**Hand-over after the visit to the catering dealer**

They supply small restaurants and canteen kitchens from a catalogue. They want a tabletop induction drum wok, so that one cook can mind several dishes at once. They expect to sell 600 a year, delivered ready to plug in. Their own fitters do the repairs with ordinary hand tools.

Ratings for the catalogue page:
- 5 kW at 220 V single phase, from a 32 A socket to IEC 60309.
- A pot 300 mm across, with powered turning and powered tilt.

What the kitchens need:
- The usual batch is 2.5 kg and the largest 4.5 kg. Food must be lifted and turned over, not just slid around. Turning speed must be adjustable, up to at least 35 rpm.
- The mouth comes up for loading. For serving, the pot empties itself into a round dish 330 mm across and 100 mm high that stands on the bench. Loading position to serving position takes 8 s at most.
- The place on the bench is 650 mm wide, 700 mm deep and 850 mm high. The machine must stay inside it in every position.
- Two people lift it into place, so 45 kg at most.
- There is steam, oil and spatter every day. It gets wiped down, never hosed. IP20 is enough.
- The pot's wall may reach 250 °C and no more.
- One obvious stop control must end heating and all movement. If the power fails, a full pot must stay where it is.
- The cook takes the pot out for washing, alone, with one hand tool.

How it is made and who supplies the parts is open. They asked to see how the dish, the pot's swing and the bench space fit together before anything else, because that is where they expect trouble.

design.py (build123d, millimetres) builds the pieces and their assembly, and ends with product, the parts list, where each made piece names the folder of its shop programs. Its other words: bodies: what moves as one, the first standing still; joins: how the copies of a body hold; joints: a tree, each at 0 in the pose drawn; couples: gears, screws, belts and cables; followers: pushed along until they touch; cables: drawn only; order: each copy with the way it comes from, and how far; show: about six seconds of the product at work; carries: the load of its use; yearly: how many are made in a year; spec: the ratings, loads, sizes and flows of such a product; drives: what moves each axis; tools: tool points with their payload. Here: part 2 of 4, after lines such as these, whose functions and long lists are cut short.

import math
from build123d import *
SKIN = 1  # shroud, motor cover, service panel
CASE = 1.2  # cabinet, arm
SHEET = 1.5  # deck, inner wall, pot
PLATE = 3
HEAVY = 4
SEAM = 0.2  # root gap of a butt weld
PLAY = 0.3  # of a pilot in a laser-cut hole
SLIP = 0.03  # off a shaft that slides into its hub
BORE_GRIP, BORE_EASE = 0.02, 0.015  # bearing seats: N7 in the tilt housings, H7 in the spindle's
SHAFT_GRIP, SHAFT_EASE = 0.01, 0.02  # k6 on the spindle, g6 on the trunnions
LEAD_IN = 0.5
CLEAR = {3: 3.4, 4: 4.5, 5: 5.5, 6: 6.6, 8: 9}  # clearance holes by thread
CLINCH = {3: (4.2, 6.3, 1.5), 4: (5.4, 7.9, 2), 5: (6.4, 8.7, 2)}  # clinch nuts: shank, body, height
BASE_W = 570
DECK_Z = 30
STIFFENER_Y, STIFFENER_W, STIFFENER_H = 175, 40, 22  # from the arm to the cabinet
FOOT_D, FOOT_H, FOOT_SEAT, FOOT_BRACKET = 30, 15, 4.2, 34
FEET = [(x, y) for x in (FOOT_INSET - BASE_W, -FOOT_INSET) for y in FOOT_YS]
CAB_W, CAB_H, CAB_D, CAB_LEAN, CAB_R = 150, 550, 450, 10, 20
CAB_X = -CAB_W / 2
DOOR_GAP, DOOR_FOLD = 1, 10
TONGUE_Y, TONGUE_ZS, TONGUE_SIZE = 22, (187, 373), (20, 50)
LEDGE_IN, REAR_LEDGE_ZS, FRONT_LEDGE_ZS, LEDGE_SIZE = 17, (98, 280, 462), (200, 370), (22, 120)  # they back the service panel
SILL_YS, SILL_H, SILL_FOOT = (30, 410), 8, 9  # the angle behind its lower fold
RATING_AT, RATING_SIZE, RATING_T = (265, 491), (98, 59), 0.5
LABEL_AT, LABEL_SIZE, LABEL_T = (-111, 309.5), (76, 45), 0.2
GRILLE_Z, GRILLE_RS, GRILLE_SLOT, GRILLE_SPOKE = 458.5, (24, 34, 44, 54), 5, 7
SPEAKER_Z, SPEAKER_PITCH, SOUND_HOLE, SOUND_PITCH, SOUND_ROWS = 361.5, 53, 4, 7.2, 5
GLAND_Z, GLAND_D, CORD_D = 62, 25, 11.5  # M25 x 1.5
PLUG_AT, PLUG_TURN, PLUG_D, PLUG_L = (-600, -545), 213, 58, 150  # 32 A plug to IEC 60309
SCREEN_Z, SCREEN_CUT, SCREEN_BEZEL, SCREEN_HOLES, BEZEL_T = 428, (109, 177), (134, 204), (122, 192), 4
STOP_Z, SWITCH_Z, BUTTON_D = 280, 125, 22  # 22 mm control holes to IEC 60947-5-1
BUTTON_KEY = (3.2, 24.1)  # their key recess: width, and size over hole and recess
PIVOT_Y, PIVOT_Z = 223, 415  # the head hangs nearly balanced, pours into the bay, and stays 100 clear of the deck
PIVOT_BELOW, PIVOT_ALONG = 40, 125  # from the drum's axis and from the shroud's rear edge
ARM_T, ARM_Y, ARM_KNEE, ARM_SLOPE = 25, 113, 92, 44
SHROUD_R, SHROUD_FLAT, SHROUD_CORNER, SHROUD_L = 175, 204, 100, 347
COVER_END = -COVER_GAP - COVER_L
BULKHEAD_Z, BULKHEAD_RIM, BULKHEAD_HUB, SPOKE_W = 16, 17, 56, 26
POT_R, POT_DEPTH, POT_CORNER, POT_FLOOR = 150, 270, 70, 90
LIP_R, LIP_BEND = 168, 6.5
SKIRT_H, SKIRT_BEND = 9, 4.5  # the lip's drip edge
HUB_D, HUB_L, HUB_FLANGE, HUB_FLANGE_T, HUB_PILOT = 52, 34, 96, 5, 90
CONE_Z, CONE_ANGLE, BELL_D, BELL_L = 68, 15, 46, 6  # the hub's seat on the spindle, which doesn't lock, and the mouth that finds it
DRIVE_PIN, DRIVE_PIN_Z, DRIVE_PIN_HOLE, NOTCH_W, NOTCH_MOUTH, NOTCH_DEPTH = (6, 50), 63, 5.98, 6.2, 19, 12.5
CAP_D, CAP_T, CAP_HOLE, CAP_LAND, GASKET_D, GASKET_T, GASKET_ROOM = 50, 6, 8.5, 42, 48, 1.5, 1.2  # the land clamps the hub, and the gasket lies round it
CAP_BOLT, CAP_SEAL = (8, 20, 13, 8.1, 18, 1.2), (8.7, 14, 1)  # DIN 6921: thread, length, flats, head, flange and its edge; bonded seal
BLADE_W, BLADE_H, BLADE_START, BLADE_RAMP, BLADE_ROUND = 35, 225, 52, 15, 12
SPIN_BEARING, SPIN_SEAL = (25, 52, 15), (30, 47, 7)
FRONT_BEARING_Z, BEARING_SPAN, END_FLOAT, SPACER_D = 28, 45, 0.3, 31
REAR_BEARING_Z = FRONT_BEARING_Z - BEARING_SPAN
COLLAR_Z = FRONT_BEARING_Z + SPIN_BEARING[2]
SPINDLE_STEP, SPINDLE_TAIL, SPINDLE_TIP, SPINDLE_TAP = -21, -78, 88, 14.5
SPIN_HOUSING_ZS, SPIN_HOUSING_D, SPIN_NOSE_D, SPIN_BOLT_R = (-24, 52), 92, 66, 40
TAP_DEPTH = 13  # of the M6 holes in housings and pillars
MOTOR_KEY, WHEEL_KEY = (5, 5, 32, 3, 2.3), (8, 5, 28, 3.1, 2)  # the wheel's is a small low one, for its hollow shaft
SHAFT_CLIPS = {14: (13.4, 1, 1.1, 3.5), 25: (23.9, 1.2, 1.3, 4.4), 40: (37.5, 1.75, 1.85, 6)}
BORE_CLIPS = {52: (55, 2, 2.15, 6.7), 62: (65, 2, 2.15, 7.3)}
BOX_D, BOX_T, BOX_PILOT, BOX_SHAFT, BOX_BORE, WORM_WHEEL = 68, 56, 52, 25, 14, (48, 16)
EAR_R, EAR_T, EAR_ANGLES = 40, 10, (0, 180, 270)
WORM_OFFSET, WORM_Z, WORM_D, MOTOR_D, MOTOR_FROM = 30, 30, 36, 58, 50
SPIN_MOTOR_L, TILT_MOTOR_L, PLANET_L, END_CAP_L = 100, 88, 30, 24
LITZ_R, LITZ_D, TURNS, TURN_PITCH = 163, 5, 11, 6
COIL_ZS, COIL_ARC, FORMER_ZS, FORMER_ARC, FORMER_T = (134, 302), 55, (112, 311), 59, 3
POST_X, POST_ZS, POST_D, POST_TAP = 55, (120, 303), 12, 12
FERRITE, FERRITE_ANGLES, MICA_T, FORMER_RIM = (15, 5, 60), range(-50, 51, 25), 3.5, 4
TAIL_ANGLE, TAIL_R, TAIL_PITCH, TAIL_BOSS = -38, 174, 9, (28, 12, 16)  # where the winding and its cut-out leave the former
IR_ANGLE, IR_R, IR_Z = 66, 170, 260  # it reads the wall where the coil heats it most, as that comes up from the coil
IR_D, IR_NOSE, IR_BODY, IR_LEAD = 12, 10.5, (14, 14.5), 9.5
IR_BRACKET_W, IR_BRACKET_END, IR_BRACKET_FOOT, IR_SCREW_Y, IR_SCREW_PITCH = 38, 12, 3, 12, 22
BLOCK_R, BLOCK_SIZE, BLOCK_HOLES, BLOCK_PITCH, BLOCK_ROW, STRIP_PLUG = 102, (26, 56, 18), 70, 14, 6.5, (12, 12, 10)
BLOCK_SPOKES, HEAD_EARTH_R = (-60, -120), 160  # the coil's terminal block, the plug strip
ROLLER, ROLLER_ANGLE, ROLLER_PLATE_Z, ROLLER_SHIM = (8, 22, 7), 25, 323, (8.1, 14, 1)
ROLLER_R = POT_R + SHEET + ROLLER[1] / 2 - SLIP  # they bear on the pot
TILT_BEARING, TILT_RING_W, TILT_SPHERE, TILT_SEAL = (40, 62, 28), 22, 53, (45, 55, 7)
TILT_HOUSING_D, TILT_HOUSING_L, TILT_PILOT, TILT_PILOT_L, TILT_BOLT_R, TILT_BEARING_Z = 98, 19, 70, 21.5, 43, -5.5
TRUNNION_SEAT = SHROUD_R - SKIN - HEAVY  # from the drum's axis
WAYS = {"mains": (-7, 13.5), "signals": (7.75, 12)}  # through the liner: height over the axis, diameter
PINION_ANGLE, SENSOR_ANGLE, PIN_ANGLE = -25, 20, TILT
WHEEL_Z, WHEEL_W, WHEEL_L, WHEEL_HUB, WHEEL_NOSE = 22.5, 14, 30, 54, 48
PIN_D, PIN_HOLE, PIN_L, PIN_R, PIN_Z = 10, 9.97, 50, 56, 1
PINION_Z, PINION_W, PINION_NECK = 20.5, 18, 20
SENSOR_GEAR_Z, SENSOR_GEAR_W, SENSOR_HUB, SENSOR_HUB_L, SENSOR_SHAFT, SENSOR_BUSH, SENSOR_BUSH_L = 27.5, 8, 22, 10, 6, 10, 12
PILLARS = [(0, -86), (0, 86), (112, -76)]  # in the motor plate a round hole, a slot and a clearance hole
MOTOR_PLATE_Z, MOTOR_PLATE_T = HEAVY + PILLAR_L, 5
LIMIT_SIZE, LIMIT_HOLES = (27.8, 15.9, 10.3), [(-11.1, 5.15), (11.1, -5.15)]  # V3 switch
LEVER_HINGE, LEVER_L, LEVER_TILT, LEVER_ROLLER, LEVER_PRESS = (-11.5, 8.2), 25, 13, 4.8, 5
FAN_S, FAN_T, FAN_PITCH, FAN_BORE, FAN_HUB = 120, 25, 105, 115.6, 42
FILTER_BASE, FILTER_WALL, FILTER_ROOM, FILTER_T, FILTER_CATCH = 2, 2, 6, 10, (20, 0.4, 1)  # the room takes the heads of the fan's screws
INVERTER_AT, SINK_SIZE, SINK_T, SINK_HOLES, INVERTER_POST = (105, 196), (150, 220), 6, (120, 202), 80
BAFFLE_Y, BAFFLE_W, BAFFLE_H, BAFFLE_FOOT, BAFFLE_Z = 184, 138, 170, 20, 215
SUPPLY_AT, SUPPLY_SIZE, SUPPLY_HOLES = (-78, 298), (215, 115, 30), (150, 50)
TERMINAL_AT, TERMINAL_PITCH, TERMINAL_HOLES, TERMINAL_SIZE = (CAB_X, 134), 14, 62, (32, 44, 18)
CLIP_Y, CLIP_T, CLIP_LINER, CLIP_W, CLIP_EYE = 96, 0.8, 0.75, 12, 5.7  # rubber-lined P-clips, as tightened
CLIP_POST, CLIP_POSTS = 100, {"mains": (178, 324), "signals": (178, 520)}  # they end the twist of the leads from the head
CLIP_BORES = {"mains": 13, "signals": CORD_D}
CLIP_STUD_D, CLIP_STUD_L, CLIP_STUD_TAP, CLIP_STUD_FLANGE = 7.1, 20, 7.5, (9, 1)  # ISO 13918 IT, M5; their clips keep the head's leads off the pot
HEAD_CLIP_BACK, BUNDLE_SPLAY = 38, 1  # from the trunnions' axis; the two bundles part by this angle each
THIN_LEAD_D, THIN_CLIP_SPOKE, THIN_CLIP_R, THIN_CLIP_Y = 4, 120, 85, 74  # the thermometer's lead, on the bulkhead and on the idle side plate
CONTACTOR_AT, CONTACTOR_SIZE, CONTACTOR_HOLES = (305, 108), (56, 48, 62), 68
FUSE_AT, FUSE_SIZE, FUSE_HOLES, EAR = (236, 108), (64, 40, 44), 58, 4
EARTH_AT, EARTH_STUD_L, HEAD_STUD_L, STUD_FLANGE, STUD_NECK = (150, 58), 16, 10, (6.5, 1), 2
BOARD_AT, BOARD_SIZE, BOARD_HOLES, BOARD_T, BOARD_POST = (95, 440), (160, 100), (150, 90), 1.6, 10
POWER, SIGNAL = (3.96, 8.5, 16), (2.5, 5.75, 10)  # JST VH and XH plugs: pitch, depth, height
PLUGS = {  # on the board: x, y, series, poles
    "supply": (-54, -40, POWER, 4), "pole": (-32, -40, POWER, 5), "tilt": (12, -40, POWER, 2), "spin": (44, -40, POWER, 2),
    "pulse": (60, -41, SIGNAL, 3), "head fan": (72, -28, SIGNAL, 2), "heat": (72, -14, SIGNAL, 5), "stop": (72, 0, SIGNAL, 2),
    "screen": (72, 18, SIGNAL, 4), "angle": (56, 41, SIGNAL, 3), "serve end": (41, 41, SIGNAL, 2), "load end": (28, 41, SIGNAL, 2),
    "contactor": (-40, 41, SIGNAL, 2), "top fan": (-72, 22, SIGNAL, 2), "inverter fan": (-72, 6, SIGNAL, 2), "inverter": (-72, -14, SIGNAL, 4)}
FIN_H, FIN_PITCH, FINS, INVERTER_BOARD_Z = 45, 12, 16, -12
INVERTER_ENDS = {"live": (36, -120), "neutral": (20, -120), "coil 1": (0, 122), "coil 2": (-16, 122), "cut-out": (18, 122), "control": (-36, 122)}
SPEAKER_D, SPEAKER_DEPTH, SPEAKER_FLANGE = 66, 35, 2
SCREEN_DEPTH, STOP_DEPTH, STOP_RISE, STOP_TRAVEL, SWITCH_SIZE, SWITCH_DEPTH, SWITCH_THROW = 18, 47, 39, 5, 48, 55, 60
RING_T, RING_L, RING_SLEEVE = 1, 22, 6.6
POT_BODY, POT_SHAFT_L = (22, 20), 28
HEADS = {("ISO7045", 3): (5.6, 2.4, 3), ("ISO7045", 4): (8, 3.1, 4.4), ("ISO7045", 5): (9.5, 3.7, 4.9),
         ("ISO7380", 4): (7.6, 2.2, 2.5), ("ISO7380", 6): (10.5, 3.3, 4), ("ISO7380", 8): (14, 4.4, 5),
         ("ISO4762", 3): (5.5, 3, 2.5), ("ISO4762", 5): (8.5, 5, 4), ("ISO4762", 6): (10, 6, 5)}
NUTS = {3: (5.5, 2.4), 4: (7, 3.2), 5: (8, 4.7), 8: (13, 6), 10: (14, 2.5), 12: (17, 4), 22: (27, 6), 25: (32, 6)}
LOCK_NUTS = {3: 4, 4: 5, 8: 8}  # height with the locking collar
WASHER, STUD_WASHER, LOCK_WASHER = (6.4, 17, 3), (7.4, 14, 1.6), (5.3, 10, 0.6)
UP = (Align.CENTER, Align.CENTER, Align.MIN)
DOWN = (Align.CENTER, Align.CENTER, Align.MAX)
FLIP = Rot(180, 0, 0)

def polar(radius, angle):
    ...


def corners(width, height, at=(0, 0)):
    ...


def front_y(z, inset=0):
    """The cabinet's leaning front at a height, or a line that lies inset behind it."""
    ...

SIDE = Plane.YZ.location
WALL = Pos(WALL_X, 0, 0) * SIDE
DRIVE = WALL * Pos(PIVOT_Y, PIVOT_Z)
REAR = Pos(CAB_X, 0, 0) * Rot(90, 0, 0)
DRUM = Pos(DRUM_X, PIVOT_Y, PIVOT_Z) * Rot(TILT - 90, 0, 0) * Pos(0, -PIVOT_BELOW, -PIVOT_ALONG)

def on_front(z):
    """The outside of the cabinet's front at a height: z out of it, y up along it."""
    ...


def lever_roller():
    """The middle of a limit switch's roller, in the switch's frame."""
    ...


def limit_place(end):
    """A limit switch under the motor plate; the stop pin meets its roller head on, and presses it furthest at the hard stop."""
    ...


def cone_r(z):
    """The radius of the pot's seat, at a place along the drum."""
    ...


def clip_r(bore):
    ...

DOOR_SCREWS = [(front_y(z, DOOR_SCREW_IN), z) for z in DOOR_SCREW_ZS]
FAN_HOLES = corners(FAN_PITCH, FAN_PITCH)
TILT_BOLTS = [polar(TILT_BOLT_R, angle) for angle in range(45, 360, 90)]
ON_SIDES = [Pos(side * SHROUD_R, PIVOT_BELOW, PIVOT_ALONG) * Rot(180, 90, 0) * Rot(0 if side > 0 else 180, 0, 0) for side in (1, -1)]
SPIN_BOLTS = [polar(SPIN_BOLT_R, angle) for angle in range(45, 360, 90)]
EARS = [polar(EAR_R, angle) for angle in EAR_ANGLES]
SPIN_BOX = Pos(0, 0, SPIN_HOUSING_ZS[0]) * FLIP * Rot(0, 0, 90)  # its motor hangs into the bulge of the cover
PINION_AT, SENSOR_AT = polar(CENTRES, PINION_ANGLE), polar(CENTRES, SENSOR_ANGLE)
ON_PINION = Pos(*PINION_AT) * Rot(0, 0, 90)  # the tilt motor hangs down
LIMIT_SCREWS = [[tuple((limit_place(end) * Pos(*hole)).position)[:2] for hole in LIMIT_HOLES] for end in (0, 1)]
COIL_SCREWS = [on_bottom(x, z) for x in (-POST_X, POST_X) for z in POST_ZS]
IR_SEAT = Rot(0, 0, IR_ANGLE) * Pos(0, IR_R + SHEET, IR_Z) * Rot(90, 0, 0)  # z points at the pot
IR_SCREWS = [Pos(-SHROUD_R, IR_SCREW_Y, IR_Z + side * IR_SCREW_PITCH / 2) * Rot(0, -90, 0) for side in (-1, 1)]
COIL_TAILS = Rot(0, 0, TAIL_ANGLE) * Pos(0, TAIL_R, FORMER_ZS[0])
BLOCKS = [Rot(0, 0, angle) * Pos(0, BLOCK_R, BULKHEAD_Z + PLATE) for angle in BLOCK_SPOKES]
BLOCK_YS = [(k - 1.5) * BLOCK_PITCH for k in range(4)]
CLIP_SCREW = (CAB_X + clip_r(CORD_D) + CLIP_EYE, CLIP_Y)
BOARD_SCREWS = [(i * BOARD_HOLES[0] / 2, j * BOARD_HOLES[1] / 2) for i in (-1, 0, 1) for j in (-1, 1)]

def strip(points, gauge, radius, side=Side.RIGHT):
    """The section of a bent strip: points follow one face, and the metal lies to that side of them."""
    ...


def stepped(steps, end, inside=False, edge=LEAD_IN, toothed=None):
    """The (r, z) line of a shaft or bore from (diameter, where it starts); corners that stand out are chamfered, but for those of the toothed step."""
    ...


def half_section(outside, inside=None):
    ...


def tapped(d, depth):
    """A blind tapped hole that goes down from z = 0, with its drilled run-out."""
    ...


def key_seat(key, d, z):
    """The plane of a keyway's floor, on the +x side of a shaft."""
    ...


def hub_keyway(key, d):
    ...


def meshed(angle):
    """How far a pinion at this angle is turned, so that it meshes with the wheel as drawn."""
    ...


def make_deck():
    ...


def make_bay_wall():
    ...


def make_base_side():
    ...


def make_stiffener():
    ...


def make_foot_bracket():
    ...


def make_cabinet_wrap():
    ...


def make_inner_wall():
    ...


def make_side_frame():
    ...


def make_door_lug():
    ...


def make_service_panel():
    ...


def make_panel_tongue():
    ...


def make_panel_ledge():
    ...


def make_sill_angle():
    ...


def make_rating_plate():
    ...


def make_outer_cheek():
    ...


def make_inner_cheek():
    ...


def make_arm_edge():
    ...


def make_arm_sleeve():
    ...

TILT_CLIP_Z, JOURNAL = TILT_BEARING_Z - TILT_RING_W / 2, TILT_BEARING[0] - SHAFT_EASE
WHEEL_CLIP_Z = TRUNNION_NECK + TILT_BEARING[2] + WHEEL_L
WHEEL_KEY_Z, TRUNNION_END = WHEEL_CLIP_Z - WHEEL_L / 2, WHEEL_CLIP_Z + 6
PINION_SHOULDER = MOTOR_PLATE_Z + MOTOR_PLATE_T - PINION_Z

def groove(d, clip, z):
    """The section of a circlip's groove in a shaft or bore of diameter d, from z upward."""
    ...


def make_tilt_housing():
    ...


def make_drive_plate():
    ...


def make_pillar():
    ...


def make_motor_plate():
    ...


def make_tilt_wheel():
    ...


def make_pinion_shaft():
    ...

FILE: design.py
def make_thermometer_bracket():
    wall, angle = SKIN - SHROUD_R, math.radians(IR_ANGLE)
    end = tuple((IR_SEAT * Pos(IR_BRACKET_END, 0)).position)[:2]
    knee = (IR_R + SHEET + wall * math.sin(angle)) / math.cos(angle)
    with BuildPart() as bracket:
        extrude(strip([(wall, IR_BRACKET_FOOT), (wall, knee), end], SHEET, 2 * SHEET), IR_BRACKET_W / 2, both=True)
        for d, places in ((IR_D + PLAY, [IR_SEAT]), (CLINCH[4][0], IR_SCREWS)):
            with Locations(*[Pos(0, 0, -IR_Z) * place for place in places]):
                Cylinder(d / 2, 6 * SHEET, mode=Mode.SUBTRACT)
    return bracket.part


# Spindle and pot

SPIN_HOUSING_OUTSIDE = stepped([(SPIN_HOUSING_D, SPIN_HOUSING_ZS[0]), (SPIN_NOSE_D, BULKHEAD_Z)], SPIN_HOUSING_ZS[1])
SPIN_SEAT, SPINDLE_SEAT = SPIN_BEARING[1] + BORE_EASE, SPIN_BEARING[0] + SHAFT_GRIP
SPIN_HOUSING_BORE = stepped([(SPIN_SEAT, SPIN_HOUSING_ZS[0]), (SPIN_SEAL[1], COLLAR_Z + END_FLOAT)], SPIN_HOUSING_ZS[1], inside=True)
SPIN_EARS = [tuple((SPIN_BOX * Pos(*at)).position)[:2] for at in EARS]
SPACER_OUTSIDE = stepped([(SPACER_D, 0)], BEARING_SPAN - SPIN_BEARING[2], edge=0.3)
SPACER_BORE = stepped([(SPIN_BEARING[0] + SEAM, 0)], BEARING_SPAN - SPIN_BEARING[2], inside=True, edge=0.3)
SPINDLE_OUTSIDE = [*stepped([(BOX_BORE - SLIP, SPINDLE_TAIL), (SPINDLE_SEAT, SPINDLE_STEP), (SPIN_SEAL[0], COLLAR_Z)], CONE_Z)[:-2],
                   (cone_r(CONE_Z), CONE_Z), (cone_r(SPINDLE_TIP - 1), SPINDLE_TIP - 1), (cone_r(SPINDLE_TIP - 1) - 1, SPINDLE_TIP)]
SPIN_KEY_Z = SPIN_HOUSING_ZS[0] - BOX_T / 2
ACROSS_SPINDLE = Pos(0, 0, DRIVE_PIN_Z) * Rot(0, 90, 0)
HUB_OUTSIDE = stepped([(HUB_D, -HUB_L), (HUB_FLANGE, -HUB_FLANGE_T), (HUB_PILOT, 0)], SHEET, edge=0.3)
HUB_BORE = [(BELL_D / 2, -HUB_L), *[(cone_r(POT_FLOOR - SHEET + z), z) for z in (BELL_L - HUB_L, SHEET)]]
CAP_OUTSIDE = [(CAP_LAND / 2 - 0.3, 0), (CAP_LAND / 2, 0.3), (CAP_LAND / 2, GASKET_ROOM), (CAP_D / 2, GASKET_ROOM), (CAP_D / 2, CAP_T - 2), (CAP_D / 2 - 5, CAP_T)]
CAP_BORE = [(CAP_HOLE / 2, 0), (CAP_HOLE / 2, CAP_T)]
POT_LINE = [((HUB_PILOT + SEAM) / 2, 0), (POT_R, 0), (POT_R, POT_DEPTH - 1), (LIP_R, POT_DEPTH), (LIP_R, POT_DEPTH - SKIRT_H)]
POT_RADII = [POT_CORNER, LIP_BEND, SKIRT_BEND]


def make_spindle_housing():
    clip = BORE_CLIPS[SPIN_BEARING[1]]
    with BuildPart() as housing:
        revolve(half_section(SPIN_HOUSING_OUTSIDE, SPIN_HOUSING_BORE), Axis.Z)
        revolve(groove(SPIN_SEAT, clip, REAR_BEARING_Z - clip[2]), Axis.Z, mode=Mode.SUBTRACT)
        with Locations(*[Pos(*at, BULKHEAD_Z) for at in SPIN_BOLTS], *[Pos(*at, SPIN_HOUSING_ZS[0]) * FLIP for at in SPIN_EARS]):
            add(tapped(6, TAP_DEPTH), mode=Mode.SUBTRACT)
    return housing.part


def make_bearing_spacer():
    with BuildPart() as spacer:
        revolve(half_section(SPACER_OUTSIDE, SPACER_BORE), Axis.Z)
    return spacer.part


def make_spindle():
    d = SPIN_BEARING[0]
    with BuildPart() as spindle:
        revolve(half_section(SPINDLE_OUTSIDE), Axis.Z)
        revolve(groove(SPINDLE_SEAT, SHAFT_CLIPS[d], REAR_BEARING_Z - SHAFT_CLIPS[d][2]), Axis.Z, mode=Mode.SUBTRACT)
        with BuildSketch(key_seat(MOTOR_KEY, BOX_BORE, SPIN_KEY_Z)):
            SlotOverall(MOTOR_KEY[2], MOTOR_KEY[0])
        extrude(amount=MOTOR_KEY[1], mode=Mode.SUBTRACT)
        with Locations(ACROSS_SPINDLE):
            Hole(DRIVE_PIN_HOLE / 2)
        with Locations((0, 0, SPINDLE_TIP)):
            add(tapped(8, SPINDLE_TAP), mode=Mode.SUBTRACT)
    return spindle.part


def make_pot():
    with BuildPart() as pot:
        revolve(Plane.XZ * strip(POT_LINE, SHEET, POT_RADII), Axis.Z)
    return pot.part


def make_pot_hub():
    """Two flared notches cross its mouth; either takes the spindle's pin."""
    half = [(NOTCH_MOUTH / 2, -HUB_L), (NOTCH_W / 2, (NOTCH_MOUTH - NOTCH_W) / 2 - HUB_L), (NOTCH_W / 2, NOTCH_DEPTH - HUB_L)]
    with BuildPart() as hub:
        revolve(half_section(HUB_OUTSIDE, HUB_BORE), Axis.Z)
        for plane in (Plane.XZ, Plane.YZ):
            with BuildSketch(plane):
                Polygon(*half, *[(-u, v) for u, v in half[::-1]], align=None)
            extrude(amount=HUB_D, both=True, mode=Mode.SUBTRACT)
    return hub.part


def make_pot_cap():
    with BuildPart() as cap:
        revolve(half_section(CAP_OUTSIDE, CAP_BORE), Axis.Z)
    return cap.part


def make_cap_gasket():
    with BuildPart() as gasket:
        Cylinder(GASKET_D / 2, GASKET_T, align=UP)
        Hole(CAP_LAND / 2)
    return gasket.part


def make_stirrer():
    """A fin that follows the pot's floor and wall, and ends before the rollers' track."""
    start, top, edge = (BLADE_START, 0), (POT_R, BLADE_H), POT_R - BLADE_W
    with BuildPart() as stirrer:
        with BuildSketch():
            with BuildLine():
                FilletPolyline(start, (POT_R, 0), top, radius=POT_CORNER)
                FilletPolyline(top, (edge, BLADE_H - BLADE_RAMP), (edge, BLADE_W), (BLADE_START + BLADE_RAMP, BLADE_W), start, radius=[BLADE_ROUND, POT_CORNER - BLADE_W, BLADE_ROUND])
            make_face()
        extrude(amount=PLATE / 2, both=True)
    return stirrer.part


def make_controller():
    with BuildPart() as board:
        with BuildSketch():
            Rectangle(*BOARD_SIZE)
            with Locations(*BOARD_SCREWS):
                Circle(3.2 / 2, mode=Mode.SUBTRACT)
            for x, y, series, poles in PLUGS.values():
                if series == POWER:
                    with Locations((x, y)), GridLocations(series[0], 0, poles, 1):
                        Circle(1.7 / 2, mode=Mode.SUBTRACT)
        extrude(amount=BOARD_T)
    return board.part


# Standard parts

def hexagon(flats, height):
    with BuildPart() as prism:
        with BuildSketch():
            RegularPolygon(flats / 2, 6, major_radius=False)
        extrude(amount=height)
        revolve(half_section(stepped([(1.16 * flats, 0)], height, edge=0.08 * flats)), Axis.Z, mode=Mode.INTERSECT)
    return prism.part


def make_screw(standard, d, length):
    head, height, drive = HEADS[standard, d]
    with BuildPart() as screw:
        revolve(half_section([(0.4 * d, -length), (d / 2, 0.1 * d - length), (d / 2, 0)]), Axis.Z)
        if standard == "ISO4762":
            revolve(half_section([(head / 2, 0), (head / 2, 0.9 * height), (0.45 * head, height)]), Axis.Z)
        else:
            rim = (0.45 if standard == "ISO7045" else 0.15) * height
            with BuildSketch(Plane.XZ):
                with BuildLine():
                    Polyline((0.25 * head, height), (0, height), (0, 0), (head / 2, 0), (head / 2, rim))
                    RadiusArc((head / 2, rim), (0.25 * head, height), -0.45 * head)
                make_face()
            revolve(axis=Axis.Z)
        with BuildSketch(Plane.XY.offset(height)):
            if standard == "ISO7045":
                Rectangle(drive, drive / 4)
                Rectangle(drive / 4, drive)
            else:
                RegularPolygon(drive / 2, 6, major_radius=False)
        extrude(amount=-0.55 * height, mode=Mode.SUBTRACT)
    return screw.part


def make_set_screw(d, length):
    with BuildPart() as screw:
        revolve(half_section([(0.35 * d, -length), (d / 2, 0.15 * d - length), (d / 2, 0)]), Axis.Z)
        with BuildSketch():
            RegularPolygon(d / 4, 6, major_radius=False)
        extrude(amount=-d / 2, mode=Mode.SUBTRACT)
    return screw.part


def make_nut(d):
    with BuildPart() as nut:
        add(hexagon(*NUTS[d]))
        Hole(d / 2)
    return nut.part


def make_lock_nut(d):
    flats, height = NUTS[d]
    with BuildPart() as nut:
        add(hexagon(flats, height))
        with Locations((0, 0, height)):
            Cone(0.47 * flats, 0.4 * flats, LOCK_NUTS[d] - height, align=UP)
        Hole(d / 2)
    return nut.part


def make_flange_bolt():
    d, length, flats, head, flange, edge = CAP_BOLT
    with BuildPart() as bolt:
        add(hexagon(flats, head))
        revolve(half_section([(0.4 * d, -length), (d / 2, 0.1 * d - length), (d / 2, 0), (flange / 2, 0), (flange / 2, edge), (flats / 2 - 0.1, 2 * edge)]), Axis.Z)
    return bolt.part


def make_ring(bore, outside, height):
    with BuildPart() as ring:
        Cylinder(outside / 2, height, align=UP)
        Hole(bore / 2)
    return ring.part


def make_pin(d, length):
    with BuildPart() as pin:
        revolve(half_section(stepped([(d, 0)], length, edge=d / 10)), Axis.Z)
    return pin.part


def make_stud(d, length):
    with BuildPart() as stud:
        revolve(half_section([(d / 2, 0), (d / 2, length - 0.1 * d), (0.4 * d, length)]), Axis.Z)
    return stud.part


def make_weld_stud(length):
    with BuildPart() as stud:
        add(make_stud(5, length))
        Cylinder(STUD_FLANGE[0] / 2, STUD_FLANGE[1], align=UP)
    return stud.part


def make_clip_stud():
    with BuildPart() as stud:
        Cylinder(CLIP_STUD_D / 2, CLIP_STUD_L, align=UP)
        Cylinder(CLIP_STUD_FLANGE[0] / 2, CLIP_STUD_FLANGE[1], align=UP)
        with Locations((0, 0, CLIP_STUD_L)):
            Hole(5 / 2, CLIP_STUD_TAP)
    return stud.part


def make_clinch_nut(d):
    shank, body, height = CLINCH[d]
    with BuildPart() as nut:
        Cylinder(body / 2, height, align=UP)
        Cylinder(shank / 2, 0.9, align=DOWN)
        Hole(d / 2)
    return nut.part


def make_post(length):
    with BuildPart() as post:
        add(hexagon(NUTS[5][0], length))
        with Locations((0, 0, 0), (0, 0, length - POST_TAP)):
            Cylinder(5 / 2, POST_TAP, align=UP, mode=Mode.SUBTRACT)
    return post.part


def make_key(key):
    with BuildPart() as bar:
        with BuildSketch():
            SlotOverall(key[2], key[0])
        extrude(amount=key[1])
    return bar.part


def make_circlip(d, in_bore=False):
    seat, thickness, _, lug = (BORE_CLIPS if in_bore else SHAFT_CLIPS)[d]
    way = -1 if in_bore else 1
    eye = seat / 2 + way * lug / 2
    with BuildPart() as clip:
        with BuildSketch():
            Circle(max(seat / 2, seat / 2 + way * 0.65 * lug))
            Circle(min(seat / 2, seat / 2 + way * 0.65 * lug), mode=Mode.SUBTRACT)
            with PolarLocations(eye, 2, -math.degrees(lug / eye), 4 * math.degrees(lug / eye)):
                Circle(lug / 2 - 0.1)
                Circle(lug / 5, mode=Mode.SUBTRACT)
            Rectangle(seat, 1.4 * lug, align=(Align.MIN, Align.CENTER), mode=Mode.SUBTRACT)
        extrude(amount=thickness)
    return clip.part


def make_inner_ring(bearing):
    bore, outside, width = bearing
    with BuildPart() as ring:
        revolve(half_section([(0.34 * bore + 0.16 * outside, z) for z in (0, width)], stepped([(bore, 0)], width, inside=True, edge=0.3)), Axis.Z)
    return ring.part


def make_outer_ring(bearing):
    """With its balls and its two seals, which lie back from the faces."""
    bore, outside, width = bearing
    lip, land, back = 0.34 * bore + 0.16 * outside + 0.05, 0.11 * bore + 0.39 * outside, 0.5
    with BuildPart() as ring:
        revolve(half_section(stepped([(outside, 0)], width, edge=0.3), [(land, 0), (land, back), (lip, back), (lip, width - back), (land, width - back), (land, width)]), Axis.Z)
    return ring.part


def make_spherical_ring(d, width, sphere):
    """A ring of a tilt bearing about its middle, between a cylinder of diameter d and the sphere."""
    end = math.sqrt(sphere**2 - width**2) / 2
    with BuildPart() as ring:
        with BuildSketch(Plane.XZ):
            with BuildLine():
                Polyline((end, -width / 2), *stepped([(d, -width / 2)], width / 2, inside=d < sphere), (end, width / 2))
                ThreePointArc((end, width / 2), (sphere / 2, 0), (end, -width / 2))
            make_face()
        revolve(axis=Axis.Z)
    return ring.part


def make_shaft_seal(seal):
    """Its closed side lies on z = 0."""
    r, rim, width = seal[0] / 2, seal[1] / 2, seal[2]
    with BuildPart() as ring:
        revolve(half_section([(rim - 0.5, 0), (rim, 0.7), (rim, width - 0.7), (rim - 0.5, width), (rim - 2, width), (rim - 2, 2), (r + 2.4, 2), (r + 2.4, width - 0.5)],
                             [(r + 1.5, 0), (r + 1.5, 2), (r, width - 2.3), (r, width - 2), (r + 1.5, width - 0.5)]), Axis.Z)
    return ring.part


def make_foot():
    with BuildPart() as foot:
        revolve(half_section([(FOOT_D / 2 - 3.5, 0), (FOOT_D / 2 - 2.3, 1.2), (FOOT_D / 2, FOOT_H)],
                             [(5.5, 0), (5.5, FOOT_H - FOOT_SEAT), (CLEAR[5] / 2, FOOT_H - FOOT_SEAT), (CLEAR[5] / 2, FOOT_H)]), Axis.Z)
    return foot.part


def make_gland():
    with BuildPart() as gland:
        Cylinder(GLAND_D / 2, 9, align=DOWN)
        Cylinder(GLAND_D / 2 + 0.4, 12, align=UP)
        add(hexagon(30, 7))
        with Locations((0, 0, 10)):
            add(hexagon(30, 10))
            Cylinder(14.4, 20, align=UP)  # dome nut
        fillet(gland.edges().sort_by(Axis.Z)[-1], 7)
        Hole(CORD_D / 2)
    return gland.part


def make_clip_band(bore):
    """As screwed down: it lies on z = 0, the cord runs along y, and both legs point to +x."""
    r = clip_r(bore)
    with BuildPart() as band:
        with BuildSketch(Plane.XZ):
            Rectangle(r + CLIP_EYE + CLIP_W / 2, 2 * CLIP_T, align=Align.MIN)
            with Locations((0, r)):
                Circle(r)
                Circle(r - CLIP_T, mode=Mode.SUBTRACT)
        extrude(amount=CLIP_W / 2, both=True)
        with Locations((r + CLIP_EYE, 0)):
            Hole(LOCK_WASHER[0] / 2)
    return band.part


def make_clip_liner(bore):
    """As squeezed between the band and what it holds."""
    with BuildPart() as liner:
        with BuildSketch(Plane.XZ):
            with Locations((0, clip_r(bore))):
                Circle(bore / 2 + CLIP_LINER)
                Circle(bore / 2, mode=Mode.SUBTRACT)
        extrude(amount=0.6 * CLIP_W, both=True)
    return liner.part


def make_mains_plug():
    """The cord enters at z = 0; the three pins stand in a shroud."""
    r, mouth = PLUG_D / 2, PLUG_L - 45
    with BuildPart() as plug:
        revolve(half_section([(13, 0), (17, 4), (17, 28), (22, 32), (r - 1, 70), (r, 72), (r, PLUG_L)], [(0, 0), (0, mouth), (r - 3, mouth), (r - 3, PLUG_L)]), Axis.Z)
        with Locations(*[(*polar(12.5, angle), mouth) for angle in (30, 150, 270)]):
            Cylinder(3, 40, align=UP)
    return plug.part


def make_label():
    with BuildPart() as label:
        with BuildSketch():
            RectangleRounded(*LABEL_SIZE, 1)
        extrude(amount=LABEL_T)
    return label.part


def make_ring_terminal():
    with BuildPart() as terminal:
        with BuildSketch():
            Circle(9.5 / 2)
            Rectangle(RING_L / 2, 4, align=(Align.MIN, Align.CENTER))
            Circle(5.3 / 2, mode=Mode.SUBTRACT)
        extrude(amount=RING_T)
        with Locations(Pos(RING_L, 0, RING_SLEEVE / 2 + 0.1) * Rot(0, 90, 0)):
            Cylinder(RING_SLEEVE / 2, 13.5, align=DOWN)
    return terminal.part


# Bought units, to their outside sizes

def along_worm(x):
    """A place on the worm's axis; z points toward the motor's end."""
    return Pos(-x, WORM_OFFSET, WORM_Z) * Rot(0, -90, 0)


def make_worm_gearbox(first_stage):
    """It mounts on z = 0, about its output."""
    with BuildPart() as box:
        Cylinder(BOX_D / 2, BOX_T, align=UP)
        fillet(box.edges().sort_by(Axis.Z)[-1], 6)
        Cylinder(BOX_PILOT / 2 - 0.05, 2.5, align=DOWN)
        with BuildSketch():
            for angle in EAR_ANGLES:
                SlotCenterPoint(polar(EAR_R / 2, angle), polar(EAR_R, angle), 14)
        extrude(amount=EAR_T)
        with Locations(along_worm(MOTOR_FROM)):
            Cylinder(WORM_D / 2, MOTOR_FROM + BOX_D / 2, align=DOWN)
            Cylinder(MOTOR_D / 2 - 1, 4, align=DOWN)
            if first_stage:
                Cylinder(MOTOR_D / 2 - 3, first_stage, align=UP)
        Hole(BOX_SHAFT / 2 + 0.05)
        with Locations((0, 0, BOX_T / 2)):
            Cylinder(WORM_WHEEL[0] / 2 + 0.5, WORM_WHEEL[1] + 0.1, mode=Mode.SUBTRACT)
        with Locations(*EARS):
            Hole(CLEAR[6] / 2)
    return box.part


def make_motor_can(length):
    with BuildPart() as can:
        revolve(half_section([(MOTOR_D / 2 - 1, 0), (MOTOR_D / 2, 1), (MOTOR_D / 2, length - END_CAP_L), (MOTOR_D / 2 - 1, length - END_CAP_L),
                              (MOTOR_D / 2 - 1, length - 7), (MOTOR_D / 2 - 4, length - 4), (11, length - 4), (10, length)]), Axis.Z)
    return can.part


def make_hollow_output():
    with BuildPart() as output:
        outside = stepped([(BOX_SHAFT, 0), (WORM_WHEEL[0], (BOX_T - WORM_WHEEL[1]) / 2), (BOX_SHAFT, (BOX_T + WORM_WHEEL[1]) / 2)], BOX_T)
        revolve(half_section(outside, stepped([(BOX_BORE, 0)], BOX_T, inside=True)), Axis.Z)
        extrude(hub_keyway(MOTOR_KEY, BOX_BORE), BOX_T, mode=Mode.SUBTRACT)
    return output.part


def make_angle_sensor():
    """Its bush points to -z."""
    with BuildPart() as body:
        Cylinder(POT_BODY[0] / 2, POT_BODY[1], align=UP)
        chamfer(body.edges().sort_by(Axis.Z)[-1], 1)
        Cylinder(SENSOR_BUSH / 2, SENSOR_BUSH_L, align=DOWN)
        Cylinder(SENSOR_SHAFT / 2 + 0.03, SENSOR_BUSH_L, align=DOWN, mode=Mode.SUBTRACT)
    return body.part


def make_limit_switch():
    length, height, thickness = LIMIT_SIZE
    with BuildPart() as body:
        Box(*LIMIT_SIZE)
        fillet(body.edges().filter_by(Axis.Z), 1)
        with Locations(*[(*LEVER_HINGE, side * (thickness / 2 - 1.2)) for side in (-1, 1)]):
            Box(3, 2, 2.4)
        with Locations(LEVER_HINGE):
            Cylinder(0.8, thickness - 2, mode=Mode.SUBTRACT)
        with Locations((-9, -height / 2 - 3.5)):
            Box(0.5, 9, 4.8)  # common tab
        with Locations(*[(length / 2 + 3.5, y) for y in (4.5, -1.5)]):
            Box(9, 0.5, 4.8)
        with Locations(*LIMIT_HOLES):
            Cylinder(3.1 / 2, thickness, mode=Mode.SUBTRACT)
    return body.part


def make_limit_lever():
    with BuildPart() as lever:
        with Locations(Pos(*LEVER_HINGE) * Rot(0, 0, LEVER_TILT)):
            Cylinder(0.7, LIMIT_SIZE[2] - 2.2)
            with Locations((LEVER_L / 2, 0.65)):
                Box(LEVER_L, 0.5, 4.4)
            with Locations((LEVER_L, 2.1)):
                Box(3, 3.4, 4.4)
        with Locations(lever_roller()):
            Cylinder(LEVER_ROLLER / 2, 3.2)
    return lever.part


def make_fan_frame():
    """Air flows toward -z; the leads leave at -y."""
    with BuildPart() as frame:
        with BuildSketch():
            RectangleRounded(FAN_S, FAN_S, 6)
            Circle(FAN_BORE / 2, mode=Mode.SUBTRACT)
            with Locations(*FAN_HOLES):
                Circle(4.3 / 2, mode=Mode.SUBTRACT)
        extrude(amount=FAN_T)
        Cylinder(FAN_HUB / 2, 3.4, align=UP)
        Box(FAN_S - 2, 4.4, 3.4, align=UP)
        Box(4.4, FAN_S - 2, 3.4, align=UP)
        Cylinder(8 / 2, 16, align=UP)  # bearing tube
    return frame.part


def make_fan_rotor():
    low, high = 3.8, FAN_T - 1.5
    with BuildPart() as blade:
        for r, lean in ((FAN_HUB / 2 - 4, 50), (FAN_BORE / 2 - 4.5, 32)):
            with BuildSketch(Plane((r, 0, (low + high) / 2), (0, *polar(1, lean)), (1, 0, 0))):
                Rectangle((high - low - 3) / math.sin(math.radians(lean)), 1.2)
        loft()
    with BuildPart() as rotor:
        revolve(half_section([(FAN_HUB / 2, low), (FAN_HUB / 2, high - 1), (FAN_HUB / 2 - 1, high)], [(4.05, low), (4.05, 16), (0, 16), (0, high)]), Axis.Z)
        with PolarLocations(0, 7):
            add(blade.part)
    return rotor.part


def make_filter_base():
    """It lies under the heads of a fan's screws; a catch on each edge holds the filter."""
    length, rise, height = FILTER_CATCH
    with BuildPart() as base:
        with BuildSketch():
            RectangleRounded(FAN_S, FAN_S, 6)
        extrude(amount=FILTER_BASE)
        with Locations((0, 0, FILTER_BASE / 2)):
            Box(FAN_S + 2 * rise, length, height)
            Box(length, FAN_S + 2 * rise, height)
        Hole(FAN_BORE / 2)
        with Locations(*FAN_HOLES):
            Hole(CLEAR[4] / 2)
    return base.part


def make_grease_filter():
    """It snaps over its base; the knitted mesh is drawn as a plain pad."""
    with BuildPart() as panel:
        with BuildSketch():
            RectangleRounded(FAN_S + 2 * FILTER_WALL, FAN_S + 2 * FILTER_WALL, 6 + FILTER_WALL)
        extrude(amount=FILTER_T)
        with BuildSketch():
            RectangleRounded(FAN_S, FAN_S, 6)
        extrude(amount=FILTER_ROOM, mode=Mode.SUBTRACT)
        add(make_filter_base(), mode=Mode.SUBTRACT)
    return panel.part


def make_speaker():
    """Its gasket lies on z = 0 and its magnet toward -z."""
    with BuildPart() as speaker:
        with BuildSketch():
            RectangleRounded(SPEAKER_D - 4, SPEAKER_D - 4, 5)
            Circle(SPEAKER_D / 2)
            with Locations(*corners(SPEAKER_PITCH, SPEAKER_PITCH)):
                Circle(3.6 / 2, mode=Mode.SUBTRACT)
        extrude(amount=-SPEAKER_FLANGE)
        revolve(half_section([(22.5, -SPEAKER_DEPTH), (22.5, -21), (25.5, -21), (30, -SPEAKER_FLANGE)]), Axis.Z)
        revolve(half_section([(0.01, -13), (9.5, -16), (28, -SPEAKER_FLANGE), (28, 0)]), Axis.Z, mode=Mode.SUBTRACT)  # cone
    return speaker.part


def make_screen():
    with BuildPart() as screen:
        with BuildSketch():
            RectangleRounded(*SCREEN_BEZEL, 5)
            with Locations(*corners(*SCREEN_HOLES)):
                Circle(CLEAR[3] / 2, mode=Mode.SUBTRACT)
        extrude(amount=BEZEL_T)
        with Locations((0, 0, BEZEL_T)):
            Box(86, 154, 0.5, align=DOWN, mode=Mode.SUBTRACT)  # 7 inch glass
        with BuildSketch():
            RectangleRounded(SCREEN_CUT[0] - 1, SCREEN_CUT[1] - 1, 2)
        extrude(amount=-SCREEN_DEPTH)
    return screen.part


def neck_tail():
    """The keyed end of a control's neck, with the barb that holds its contacts."""
    with BuildPart() as tail:
        revolve(half_section([(8.6, -19), (9.4, -17), (9, -17), (9, -13)]), Axis.Z)
        with Locations((9, 0, -13)):
            Box(2, 3, 3, align=DOWN)
    return tail.part


def make_control_neck(collar_h, square=False):
    """The fixed part of a control for a 22 mm hole; the panel's face is z = 0."""
    with BuildPart() as neck:
        with BuildSketch():
            RectangleRounded(SWITCH_SIZE, SWITCH_SIZE, 3) if square else Circle(29.5 / 2)
        extrude(amount=collar_h)
        Cylinder(BUTTON_D / 2, 13, align=DOWN)
        Box(BUTTON_KEY[0] - SEAM, BUTTON_KEY[1] - BUTTON_D / 2 - PLAY, SKIN, align=(Align.CENTER, Align.MIN, Align.MAX))  # the lug that keeps it from turning
        add(neck_tail())
        Cylinder(12.1 / 2, collar_h, align=UP, mode=Mode.SUBTRACT)
    return neck.part


def make_contact_block(width, length, depth):
    """It clips onto a control's neck from behind."""
    with BuildPart() as block:
        with Locations((0, 0, -13)):
            Box(width, length, depth - 13, align=DOWN)
            fillet(block.edges().filter_by(Axis.Z), 2)
        add(neck_tail(), mode=Mode.SUBTRACT)
    return block.part


def make_stop_head():
    with BuildPart() as head:
        revolve(half_section([(6, STOP_TRAVEL), (6, 17), (13, 17), (13, 24), (20, 27), (20, STOP_RISE - 5), (15, STOP_RISE - 1.5), (7, STOP_RISE)]), Axis.Z)
    return head.part


def make_switch_knob():
    with BuildPart() as knob:
        revolve(half_section([(6, 0), (6, 8.3), (15, 8.3), (14, 14)]), Axis.Z)
        with BuildSketch(Plane.XY.offset(14)):
            SlotOverall(38, 9, rotation=90)
        extrude(amount=16, taper=4)
    return knob.part


def make_thermometer():
    """It looks along +z from its collar, which lies on z = 0; its lead leaves at -y."""
    with BuildPart() as sensor:
        Cylinder(IR_D / 2, IR_NOSE, align=UP)
        Cylinder(IR_BODY[0] / 2, IR_BODY[1], align=DOWN)
        with Locations(FLIP):
            add(hexagon(*NUTS[IR_D]))
        with Locations((0, 0, IR_NOSE)):
            Cylinder(4, 2, align=DOWN, mode=Mode.SUBTRACT)  # lens
    return sensor.part


def saddle(inner, outer, zs, arc):
    """A part of a tube about the drum's axis, to both sides of its bottom."""
    with BuildPart() as shell:
        with BuildSketch(Plane.XZ.rotated((0, 0, 90 - arc))):
            Polygon((inner, zs[0]), (outer, zs[0]), (outer, zs[1]), (inner, zs[1]), align=None)
        revolve(axis=Axis.Z, revolution_arc=2 * arc)
    return shell.part


LITZ_IN, LITZ_OUT = LITZ_R - LITZ_D / 2, LITZ_R + LITZ_D / 2


def make_coil_former():
    with BuildPart() as former:
        with Locations(*COIL_SCREWS):
            with Locations((0, 0, -SKIN)):
                Cylinder(POST_D / 2, 60, align=DOWN)
                Cylinder(5 / 2, POST_TAP, align=DOWN, mode=Mode.SUBTRACT)  # M5 insert
        with Locations(COIL_TAILS):
            Box(*TAIL_BOSS, align=UP)
        Cylinder(LITZ_OUT + 1, SHROUD_L, align=UP, mode=Mode.SUBTRACT)
        add(saddle(LITZ_IN, LITZ_OUT + FORMER_T, FORMER_ZS, FORMER_ARC))
        tray = (FORMER_ZS[0] + FORMER_RIM, FORMER_ZS[1] - FORMER_RIM)  # the winding is potted in it, and the heat shield closes it
        add(saddle(LITZ_IN - 1, LITZ_OUT, tray, FORMER_ARC - math.degrees(FORMER_RIM / LITZ_R)), mode=Mode.SUBTRACT)
    return former.part

def make_coil_winding():
    def half_width(inset):
        return LITZ_R * math.sin(math.radians(COIL_ARC) - inset / LITZ_R)

    length = COIL_ZS[1] - COIL_ZS[0]
    with BuildPart() as winding:
        add(saddle(LITZ_IN, LITZ_OUT, FORMER_ZS, FORMER_ARC))
        with BuildSketch(Plane.XZ):
            with Locations((0, sum(COIL_ZS) / 2)):
                for turn in range(TURNS):
                    for inset, mode in ((turn * TURN_PITCH, Mode.ADD), (turn * TURN_PITCH + LITZ_D, Mode.SUBTRACT)):
                        RectangleRounded(2 * half_width(inset), length - 2 * inset, length / 2 - inset - 4, mode=mode)
            with Locations((0, COIL_ZS[0] + 1)):
                Rectangle(LITZ_D, TURNS * TURN_PITCH - 3, align=(Align.CENTER, Align.MIN))  # where each turn steps to the next
        extrude(amount=-SHROUD_FLAT, mode=Mode.INTERSECT)
    return winding.part


def make_ferrite_bar():
    with BuildPart() as bar:
        add(saddle(LITZ_OUT + FORMER_T, LITZ_OUT + FORMER_T + FERRITE[1], (0, FERRITE[2]), math.degrees(FERRITE[0] / 2 / LITZ_OUT)))
    return bar.part


def make_heat_shield():
    with BuildPart() as shield:
        add(saddle(LITZ_IN - MICA_T, LITZ_IN, FORMER_ZS, FORMER_ARC))
    return shield.part


def make_inverter_sink():
    with BuildPart() as sink:
        Box(*SINK_SIZE, SINK_T, align=UP)
        with GridLocations(0, FIN_PITCH, 1, FINS):
            Box(SINK_SIZE[0], 1.5, SINK_T + FIN_H, align=UP)
        with Locations(*corners(*SINK_HOLES)):
            Hole(CLEAR[5] / 2)
    return sink.part


def make_inverter_board():
    with BuildPart() as board:
        with Locations((0, 0, INVERTER_BOARD_Z)):
            Box(SINK_SIZE[0] - 4, SINK_HOLES[1] - 16, BOARD_T, align=DOWN)
            with Locations((-10, 110), (18, -108)):
                Box(72, 44, BOARD_T, align=DOWN)
            with Locations(*INVERTER_ENDS.values()):
                Box(12, 12, -INVERTER_BOARD_Z, align=UP)  # terminals
            with Locations((-30, 40), (30, 40), (0, -50)):
                Box(30, 24, -INVERTER_BOARD_Z, align=UP)  # two IGBTs and the rectifier, on the sink
            with Locations(*[(x, 55) for x in (-48, -16, 16, 48)], (-48, -15), (-16, -15)):
                Box(26, 56, 42, align=DOWN)  # resonant and link capacitors
            with Locations((36, -20), (-30, -68)):
                Cylinder(22, 30, align=DOWN)  # choke and mains filter
    return board.part


def supply_end(k):
    return -SUPPLY_SIZE[1] / 2 + 8 + 9.5 * k


def make_power_supply():
    """Its nine terminals lie at +x: earth, neutral, live, three minus and three plus."""
    length, width, height = SUPPLY_SIZE
    with BuildPart() as supply:
        Box(*SUPPLY_SIZE, align=UP)
        with Locations((length / 2, 0, height - 13)):
            Box(34, width, 13, align=UP, mode=Mode.SUBTRACT)
        with Locations(*[(length / 2 - 8.5, supply_end(k - 0.5), height - 13) for k in range(10)]):
            Box(17, 1.5, 8, align=UP)
        with Locations((38 - length / 2, 0, height)):
            Cylinder(30, 2, mode=Mode.SUBTRACT)  # its own fan
        with Locations(*corners(*SUPPLY_HOLES)):
            Cylinder(4 / 2, 4, align=UP, mode=Mode.SUBTRACT)  # M4
    return supply.part


def make_switchgear(size, holes, ends):
    """A moulded body on two ears, with a well at each terminal."""
    with BuildPart() as body:
        Box(*size, align=UP)
        chamfer(body.faces().sort_by(Axis.Z)[-1].edges(), 1.5)
        with BuildSketch():
            SlotCenterToCenter(holes, 12, rotation=90)
            with Locations((0, holes / 2), (0, -holes / 2)):
                Circle(CLEAR[4] / 2, mode=Mode.SUBTRACT)
        extrude(amount=EAR)
        with Locations(*[(*at, size[2]) for at in ends]):
            Cylinder(3.5, 1, align=DOWN, mode=Mode.SUBTRACT)
    return body.part


def make_plug_strip():
    """The leads from the trunnion end in its wells; four coded plugs stick in its side."""
    with BuildPart() as block:
        add(make_switchgear(BLOCK_SIZE, BLOCK_HOLES, [(-BLOCK_ROW, y) for y in BLOCK_YS]))
        for k, y in enumerate(BLOCK_YS):
            with Locations((BLOCK_SIZE[0] / 2, y, BLOCK_SIZE[2] / 2)):
                Box(*STRIP_PLUG, align=(Align.MIN, Align.CENTER, Align.CENTER))
                with Locations((0, 2 * k - 3, STRIP_PLUG[2] / 2)):
                    Box(STRIP_PLUG[0] / 2, 1.5, 1.5, align=(Align.MIN, Align.CENTER, Align.MIN))  # its coding rib
    return block.part


def make_plug(series, poles):
    """A socket with its plug in it; the rib keys them."""
    pitch, depth, height = series
    with BuildPart() as plug:
        Box(pitch * poles + 2, depth - 1, height, align=UP)
        with Locations((0, depth / 2 - 0.5)):
            Box(pitch, 1, height - 3, align=(Align.CENTER, Align.MIN, Align.MIN))
    return plug.part


# Where the pieces go

ARM = Pos(-BASE_W, PIVOT_Y, PIVOT_Z) * SIDE
HOUSINGS = [DRIVE * Pos(0, 0, -SHEET) * FLIP, ARM * Pos(0, 0, ARM_T)]
TRUNNIONS = [DRUM * side * Pos(0, 0, TRUNNION_SEAT - SHROUD_R) for side in ON_SIDES]
TRUNNION = TRUNNIONS[0]
WHEEL = DRIVE * Pos(0, 0, WHEEL_Z) * Rot(0, 0, PIN_ANGLE)
UNDER_PLATE = DRIVE * Pos(0, 0, MOTOR_PLATE_Z)
TILT_BOX = UNDER_PLATE * Pos(0, 0, MOTOR_PLATE_T) * ON_PINION
PINION = DRIVE * Pos(*PINION_AT, PINION_Z) * Rot(0, 0, meshed(PINION_ANGLE))
SENSOR = UNDER_PLATE * Pos(*SENSOR_AT, MOTOR_PLATE_T)
SENSOR_GEAR = DRIVE * Pos(*SENSOR_AT, SENSOR_GEAR_Z) * Rot(0, 0, meshed(SENSOR_ANGLE))
LIMITS = [UNDER_PLATE * limit_place(end) for end in (0, 1)]
LIMIT_BARS = [UNDER_PLATE * Plane(((ax + bx) / 2, (ay + by) / 2, -LIMIT_SIZE[2]), (bx - ax, by - ay, 0), (0, 0, -1)).location for (ax, ay), (bx, by) in LIMIT_SCREWS]
PANEL = Pos(SKIN - CASE, 0, 0) * SIDE
LUGS = [SIDE * Pos(*at, -CASE) * Rot(0, 0, CAB_LEAN) for at in DOOR_SCREWS]
LEDGES = [SIDE * Pos(LEDGE_IN, z, -CASE) for z in REAR_LEDGE_ZS] + [SIDE * Pos(front_y(z, LEDGE_IN), z, -CASE) * Rot(0, 0, CAB_LEAN) for z in FRONT_LEDGE_ZS]
FAN_SEATS = [(REAR * Pos(0, GRILLE_Z), CASE, FILTER_BASE), (Pos(CAB_X, BAFFLE_Y, BAFFLE_Z) * Rot(90, 0, 0), CASE, 0), (DRUM * Pos(0, 0, COVER_END) * FLIP, SKIN, FILTER_BASE)]
FANS = [FAN_SEATS[0][0] * Pos(0, 0, -CASE - FAN_T) * Rot(0, 0, 180), FAN_SEATS[1][0] * Pos(0, 0, -CASE) * FLIP, FAN_SEATS[2][0] * Pos(0, 0, -SKIN - FAN_T) * Rot(0, 0, 90)]
SPEAKER = REAR * Pos(0, SPEAKER_Z, -CASE)
GLAND = REAR * Pos(0, GLAND_Z)
SCREEN, STOP, SWITCH = on_front(SCREEN_Z), on_front(STOP_Z), on_front(SWITCH_Z)
INVERTER = WALL * Pos(*INVERTER_AT, INVERTER_POST)
SUPPLY = Pos(*SUPPLY_AT, DECK_Z) * Rot(0, 0, -90)
TERMINAL = Pos(*TERMINAL_AT, DECK_Z) * Rot(0, 0, 90)
CONTACTOR, FUSE = WALL * Pos(*CONTACTOR_AT), WALL * Pos(*FUSE_AT)
CLIP = Pos(CAB_X, CLIP_Y, DECK_Z)
POST_TOPS = {name: WALL * Pos(*at, CLIP_POST) * Rot(0, 0, turn) for (name, at), turn in zip(CLIP_POSTS.items(), (-90, 90))}
LEAD_CLIPS = {name: top * Pos(-clip_r(CLIP_BORES[name]) - CLIP_EYE, 0) for name, top in POST_TOPS.items()}
HEAD_CLIPS = {name: TRUNNION * Pos(0, WAYS[name][0]) * FLIP * Rot(0, 0, side * (90 - BUNDLE_SPLAY)) * Pos(0, side * HEAD_CLIP_BACK, CLIP_STUD_L) for name, side in zip(WAYS, (1, -1))}
THIN_CLIPS = [Rot(0, 0, THIN_CLIP_SPOKE) * Pos(0, THIN_CLIP_R, BULKHEAD_Z + PLATE + CLIP_STUD_L) * Rot(0, 0, -90),
              Pos(CLIP_STUD_L - TRUNNION_SEAT, THIN_CLIP_Y, PIVOT_ALONG - HEAD_CLIP_BACK) * SIDE]  # in the drum's frame
STUD_TOPS = [*[clip * Pos(clip_r(CLIP_BORES[name]) + CLIP_EYE, 0) for name, clip in HEAD_CLIPS.items()], *[DRUM * clip * Pos(clip_r(THIN_LEAD_D) + CLIP_EYE, 0) for clip in THIN_CLIPS]]
CLIP_EYES = [place * Pos(0, 0, 2 * CLIP_T) for place in (Pos(*CLIP_SCREW, DECK_Z), *POST_TOPS.values(), *STUD_TOPS)]
EARTH_STUDS = [WALL * Pos(*EARTH_AT), DRUM * BLOCKS[0] * Pos(0, HEAD_EARTH_R - BLOCK_R)]
FIRST_RING_Z = STUD_WASHER[2] + LOCK_WASHER[2]
SECOND_RING_Z = FIRST_RING_Z + RING_T + NUTS[5][1]
EARTH_RINGS = [EARTH_STUDS[0] * Pos(0, 0, z) * Rot(0, 0, turn) for z, turn in ((FIRST_RING_Z, 180), (SECOND_RING_Z, 0), (SECOND_RING_Z + RING_T, 105))]
HEAD_RING = EARTH_STUDS[1] * Pos(0, 0, FIRST_RING_Z) * Rot(0, 0, -20)
BOARD = WALL * Pos(*BOARD_AT, BOARD_POST - SHEET) * Rot(0, 0, 90)
SOCKETS = {name: Pos(x, y, BOARD_T) * Rot(0, 0, 90 if abs(x) > BOARD_SIZE[0] / 2 - 10 else 0) for name, (x, y, _, _) in PLUGS.items()}
POT = DRUM * Pos(0, 0, POT_FLOOR)
ROLLER_PLACES = [DRUM * Rot(0, 0, side * ROLLER_ANGLE - 90) * Pos(-ROLLER_R, 0, ROLLER_PLATE_Z + SHEET + ROLLER_SHIM[2]) for side in (1, -1)]
MAINS_PLUG = Pos(*PLUG_AT, PLUG_D / 2) * Rot(0, 0, PLUG_TURN) * Rot(0, 90, 0)
THERMOMETER = DRUM * IR_SEAT
COIL_BLOCK, PLUG_STRIP = [DRUM * block for block in BLOCKS]
BLOCK_ENDS = [(x, y) for x in (BLOCK_ROW, -BLOCK_ROW) for y in BLOCK_YS]
TERMINAL_ENDS = [(x, y * TERMINAL_PITCH) for x in (-8, 8) for y in (-1, 0, 1)]
CONTACTOR_ENDS = [(x, y) for x in (-18, 0, 18) for y in (-15, 15)] + [(-9, 0)]
FUSE_ENDS = [(x, y) for y in (9, -9) for x in (-24, 24)]

SCREWS = {"Foot screw": ("ISO7045", 5, 10), "Supply screw": ("ISO7045", 4, 5), "Panel screw": ("ISO7045", 4, 6), "Trunnion screw": ("ISO4762", 5, 8),
          "Drive housing screw": ("ISO4762", 6, 16), "Arm housing screw": ("ISO7380", 6, 35), "Pillar screw": ("ISO4762", 6, 12), "Wall screw": ("ISO7380", 6, 12),
          "Tilt motor screw": ("ISO4762", 6, 16), "Limit screw": ("ISO4762", 3, 20), "Fan screw": ("ISO7045", 4, 35), "Speaker screw": ("ISO7045", 3, 8),
          "Screen screw": ("ISO7045", 3, 8), "Board screw": ("ISO7045", 3, 6), "Inverter screw": ("ISO4762", 5, 16), "Band screw": ("ISO7380", 4, 6),
          "Spindle housing screw": ("ISO4762", 6, 12), "Spin motor screw": ("ISO4762", 6, 20), "Coil screw": ("ISO7045", 5, 10), "Block screw": ("ISO7045", 4, 8), "Guard screw": ("ISO7045", 4, 25),
          "Bracket screw": ("ISO7045", 5, 10), "Roller screw": ("ISO7380", 8, 20), "Clip screw": ("ISO4762", 5, 8), "Thermometer screw": ("ISO7380", 4, 6)}
PLUG_KINDS = {"Supply plug": (POWER, 4), "Contactor plug": (POWER, 5), "Motor plug": (POWER, 2), "Two-pole plug": (SIGNAL, 2), "Three-pole plug": (SIGNAL, 3), "Four-pole plug": (SIGNAL, 4),
              "Five-pole plug": (SIGNAL, 5)}


def placed(piece, places):
    return [place * piece for place in places]


def screws(name, places):
    return placed(make_screw(*SCREWS[name]), places)


def plugs(name):
    return placed(make_plug(*PLUG_KINDS[name]), [BOARD * SOCKETS[plug] for plug in PLUGS if PLUGS[plug][2:] == PLUG_KINDS[name]])


def spread(frame, spots, z=0):
    return [frame * Pos(*at, z) for at in spots]


def flipped(places):
    return [place * FLIP for place in places]


WORLD = Location()

if __name__ == "__main__":
    assembly = Compound(children=[
        WORLD * make_deck(),  # Deck-1
        WORLD * make_bay_wall(),  # Bay wall-1
        Pos(-BASE_W, 0, 0) * SIDE * make_base_side(),  # Base side-1
        Pos(-BASE_W / 2, STIFFENER_Y, DECK_Z - SHEET) * make_stiffener(),  # Stiffener-1
        *placed(make_foot_bracket(), spread(WORLD, FEET, FOOT_H)),  # Foot bracket
        *placed(make_clinch_nut(5), spread(WORLD, FEET, FOOT_H + SHEET)),  # Foot nut
        *placed(make_foot(), spread(WORLD, FEET)),  # Foot
        *screws("Foot screw", flipped(spread(WORLD, FEET, FOOT_H - FOOT_SEAT))),  # Foot screw
        WORLD * make_cabinet_wrap(),  # Cabinet wrap-1
        WALL * make_inner_wall(),  # Inner wall-1
        SIDE * make_side_frame(),  # Side frame-1
        *placed(make_door_lug(), LUGS),  # Door lug
        *placed(make_clinch_nut(4), [lug * Pos(0, 0, -CASE) * FLIP for lug in LUGS]),  # Panel nut
        PANEL * make_service_panel(),  # Service panel-1
        *placed(make_panel_tongue(), spread(PANEL, [(TONGUE_Y, z) for z in TONGUE_ZS], -SKIN)),  # Panel tongue
        *placed(make_panel_ledge(), LEDGES),  # Panel ledge
        Pos(SKIN - DOOR_FOLD - SEAM - 2 * CASE, SILL_YS[0], DECK_Z) * make_sill_angle(),  # Sill angle-1
        PANEL * Pos(*RATING_AT) * make_rating_plate(),  # Rating plate-1
        *screws("Panel screw", spread(PANEL, DOOR_SCREWS)),  # Panel screw
        REAR * Pos(LABEL_AT[0] - CAB_X, LABEL_AT[1]) * make_label(),  # Warning label-1
        ARM * make_outer_cheek(),  # Outer cheek-1
        ARM * Pos(0, 0, CASE) * make_arm_edge(),  # Arm edge-1
        ARM * Pos(0, 0, ARM_T - CASE) * make_inner_cheek(),  # Inner cheek-1
        *placed(make_arm_sleeve(), spread(ARM, TILT_BOLTS, CASE)),  # Arm sleeve
        *placed(make_tilt_housing(), HOUSINGS),  # Tilt housing
        *placed(make_spherical_ring(TILT_BEARING[1], TILT_RING_W, TILT_SPHERE + 0.1), [place * Pos(0, 0, TILT_BEARING_Z) for place in HOUSINGS]),  # Tilt bearing outer ring
        *placed(make_spherical_ring(TILT_BEARING[0], TILT_BEARING[2], TILT_SPHERE), [place * Pos(0, 0, TILT_BEARING_Z) for place in HOUSINGS]),  # Tilt bearing inner ring
        *placed(make_circlip(TILT_BEARING[1], True), [place * Pos(0, 0, TILT_CLIP_Z) * FLIP for place in HOUSINGS]),  # Tilt bearing circlip
        *placed(make_shaft_seal(TILT_SEAL), [place * Pos(0, 0, TILT_HOUSING_L - LEAD_IN) * FLIP for place in HOUSINGS]),  # Tilt seal
        *screws("Drive housing screw", spread(DRIVE, TILT_BOLTS, HEAVY)),  # Drive housing screw
        *screws("Arm housing screw", flipped(spread(ARM, TILT_BOLTS))),  # Arm housing screw
        DRIVE * make_drive_plate(),  # Drive plate-1
        *placed(make_pillar(), spread(DRIVE, PILLARS, HEAVY)),  # Pillar
        *screws("Wall screw", flipped(spread(DRIVE, PILLARS, -SHEET))),  # Wall screw
        UNDER_PLATE * make_motor_plate(),  # Motor plate-1
        *placed(make_ring(*WASHER), spread(UNDER_PLATE, PILLARS, MOTOR_PLATE_T)),  # Pillar washer
        *screws("Pillar screw", spread(UNDER_PLATE, PILLARS, MOTOR_PLATE_T + WASHER[2])),  # Pillar screw
        WHEEL * make_tilt_wheel(),  # Tilt wheel-1
        WHEEL * Pos(PIN_R, 0, PIN_Z - WHEEL_Z) * make_pin(PIN_D, PIN_L),  # Stop pin-1
        TRUNNION * key_seat(WHEEL_KEY, TILT_BEARING[0], WHEEL_KEY_Z).location * make_key(WHEEL_KEY),  # Wheel key-1
        TRUNNION * Pos(0, 0, WHEEL_CLIP_Z) * make_circlip(TILT_BEARING[0]),  # Wheel circlip-1
        PINION * make_pinion_shaft(),  # Pinion shaft-1
        PINION * Pos(0, 0, PINION_SHOULDER + BOX_T) * make_circlip(BOX_BORE),  # Pinion circlip-1
        *placed(make_key(MOTOR_KEY), [frame * key_seat(MOTOR_KEY, BOX_BORE, z).location for frame, z in ((PINION, PINION_SHOULDER + BOX_T / 2), (DRUM, SPIN_KEY_Z))]),  # Motor key
        TILT_BOX * make_worm_gearbox(PLANET_L),  # Tilt gearbox-1
        TILT_BOX * along_worm(MOTOR_FROM + PLANET_L) * make_motor_can(TILT_MOTOR_L),  # Tilt motor-1
        PINION * Pos(0, 0, PINION_SHOULDER) * make_hollow_output(),  # Tilt output-1
        *screws("Tilt motor screw", spread(TILT_BOX, EARS, EAR_T)),  # Tilt motor screw
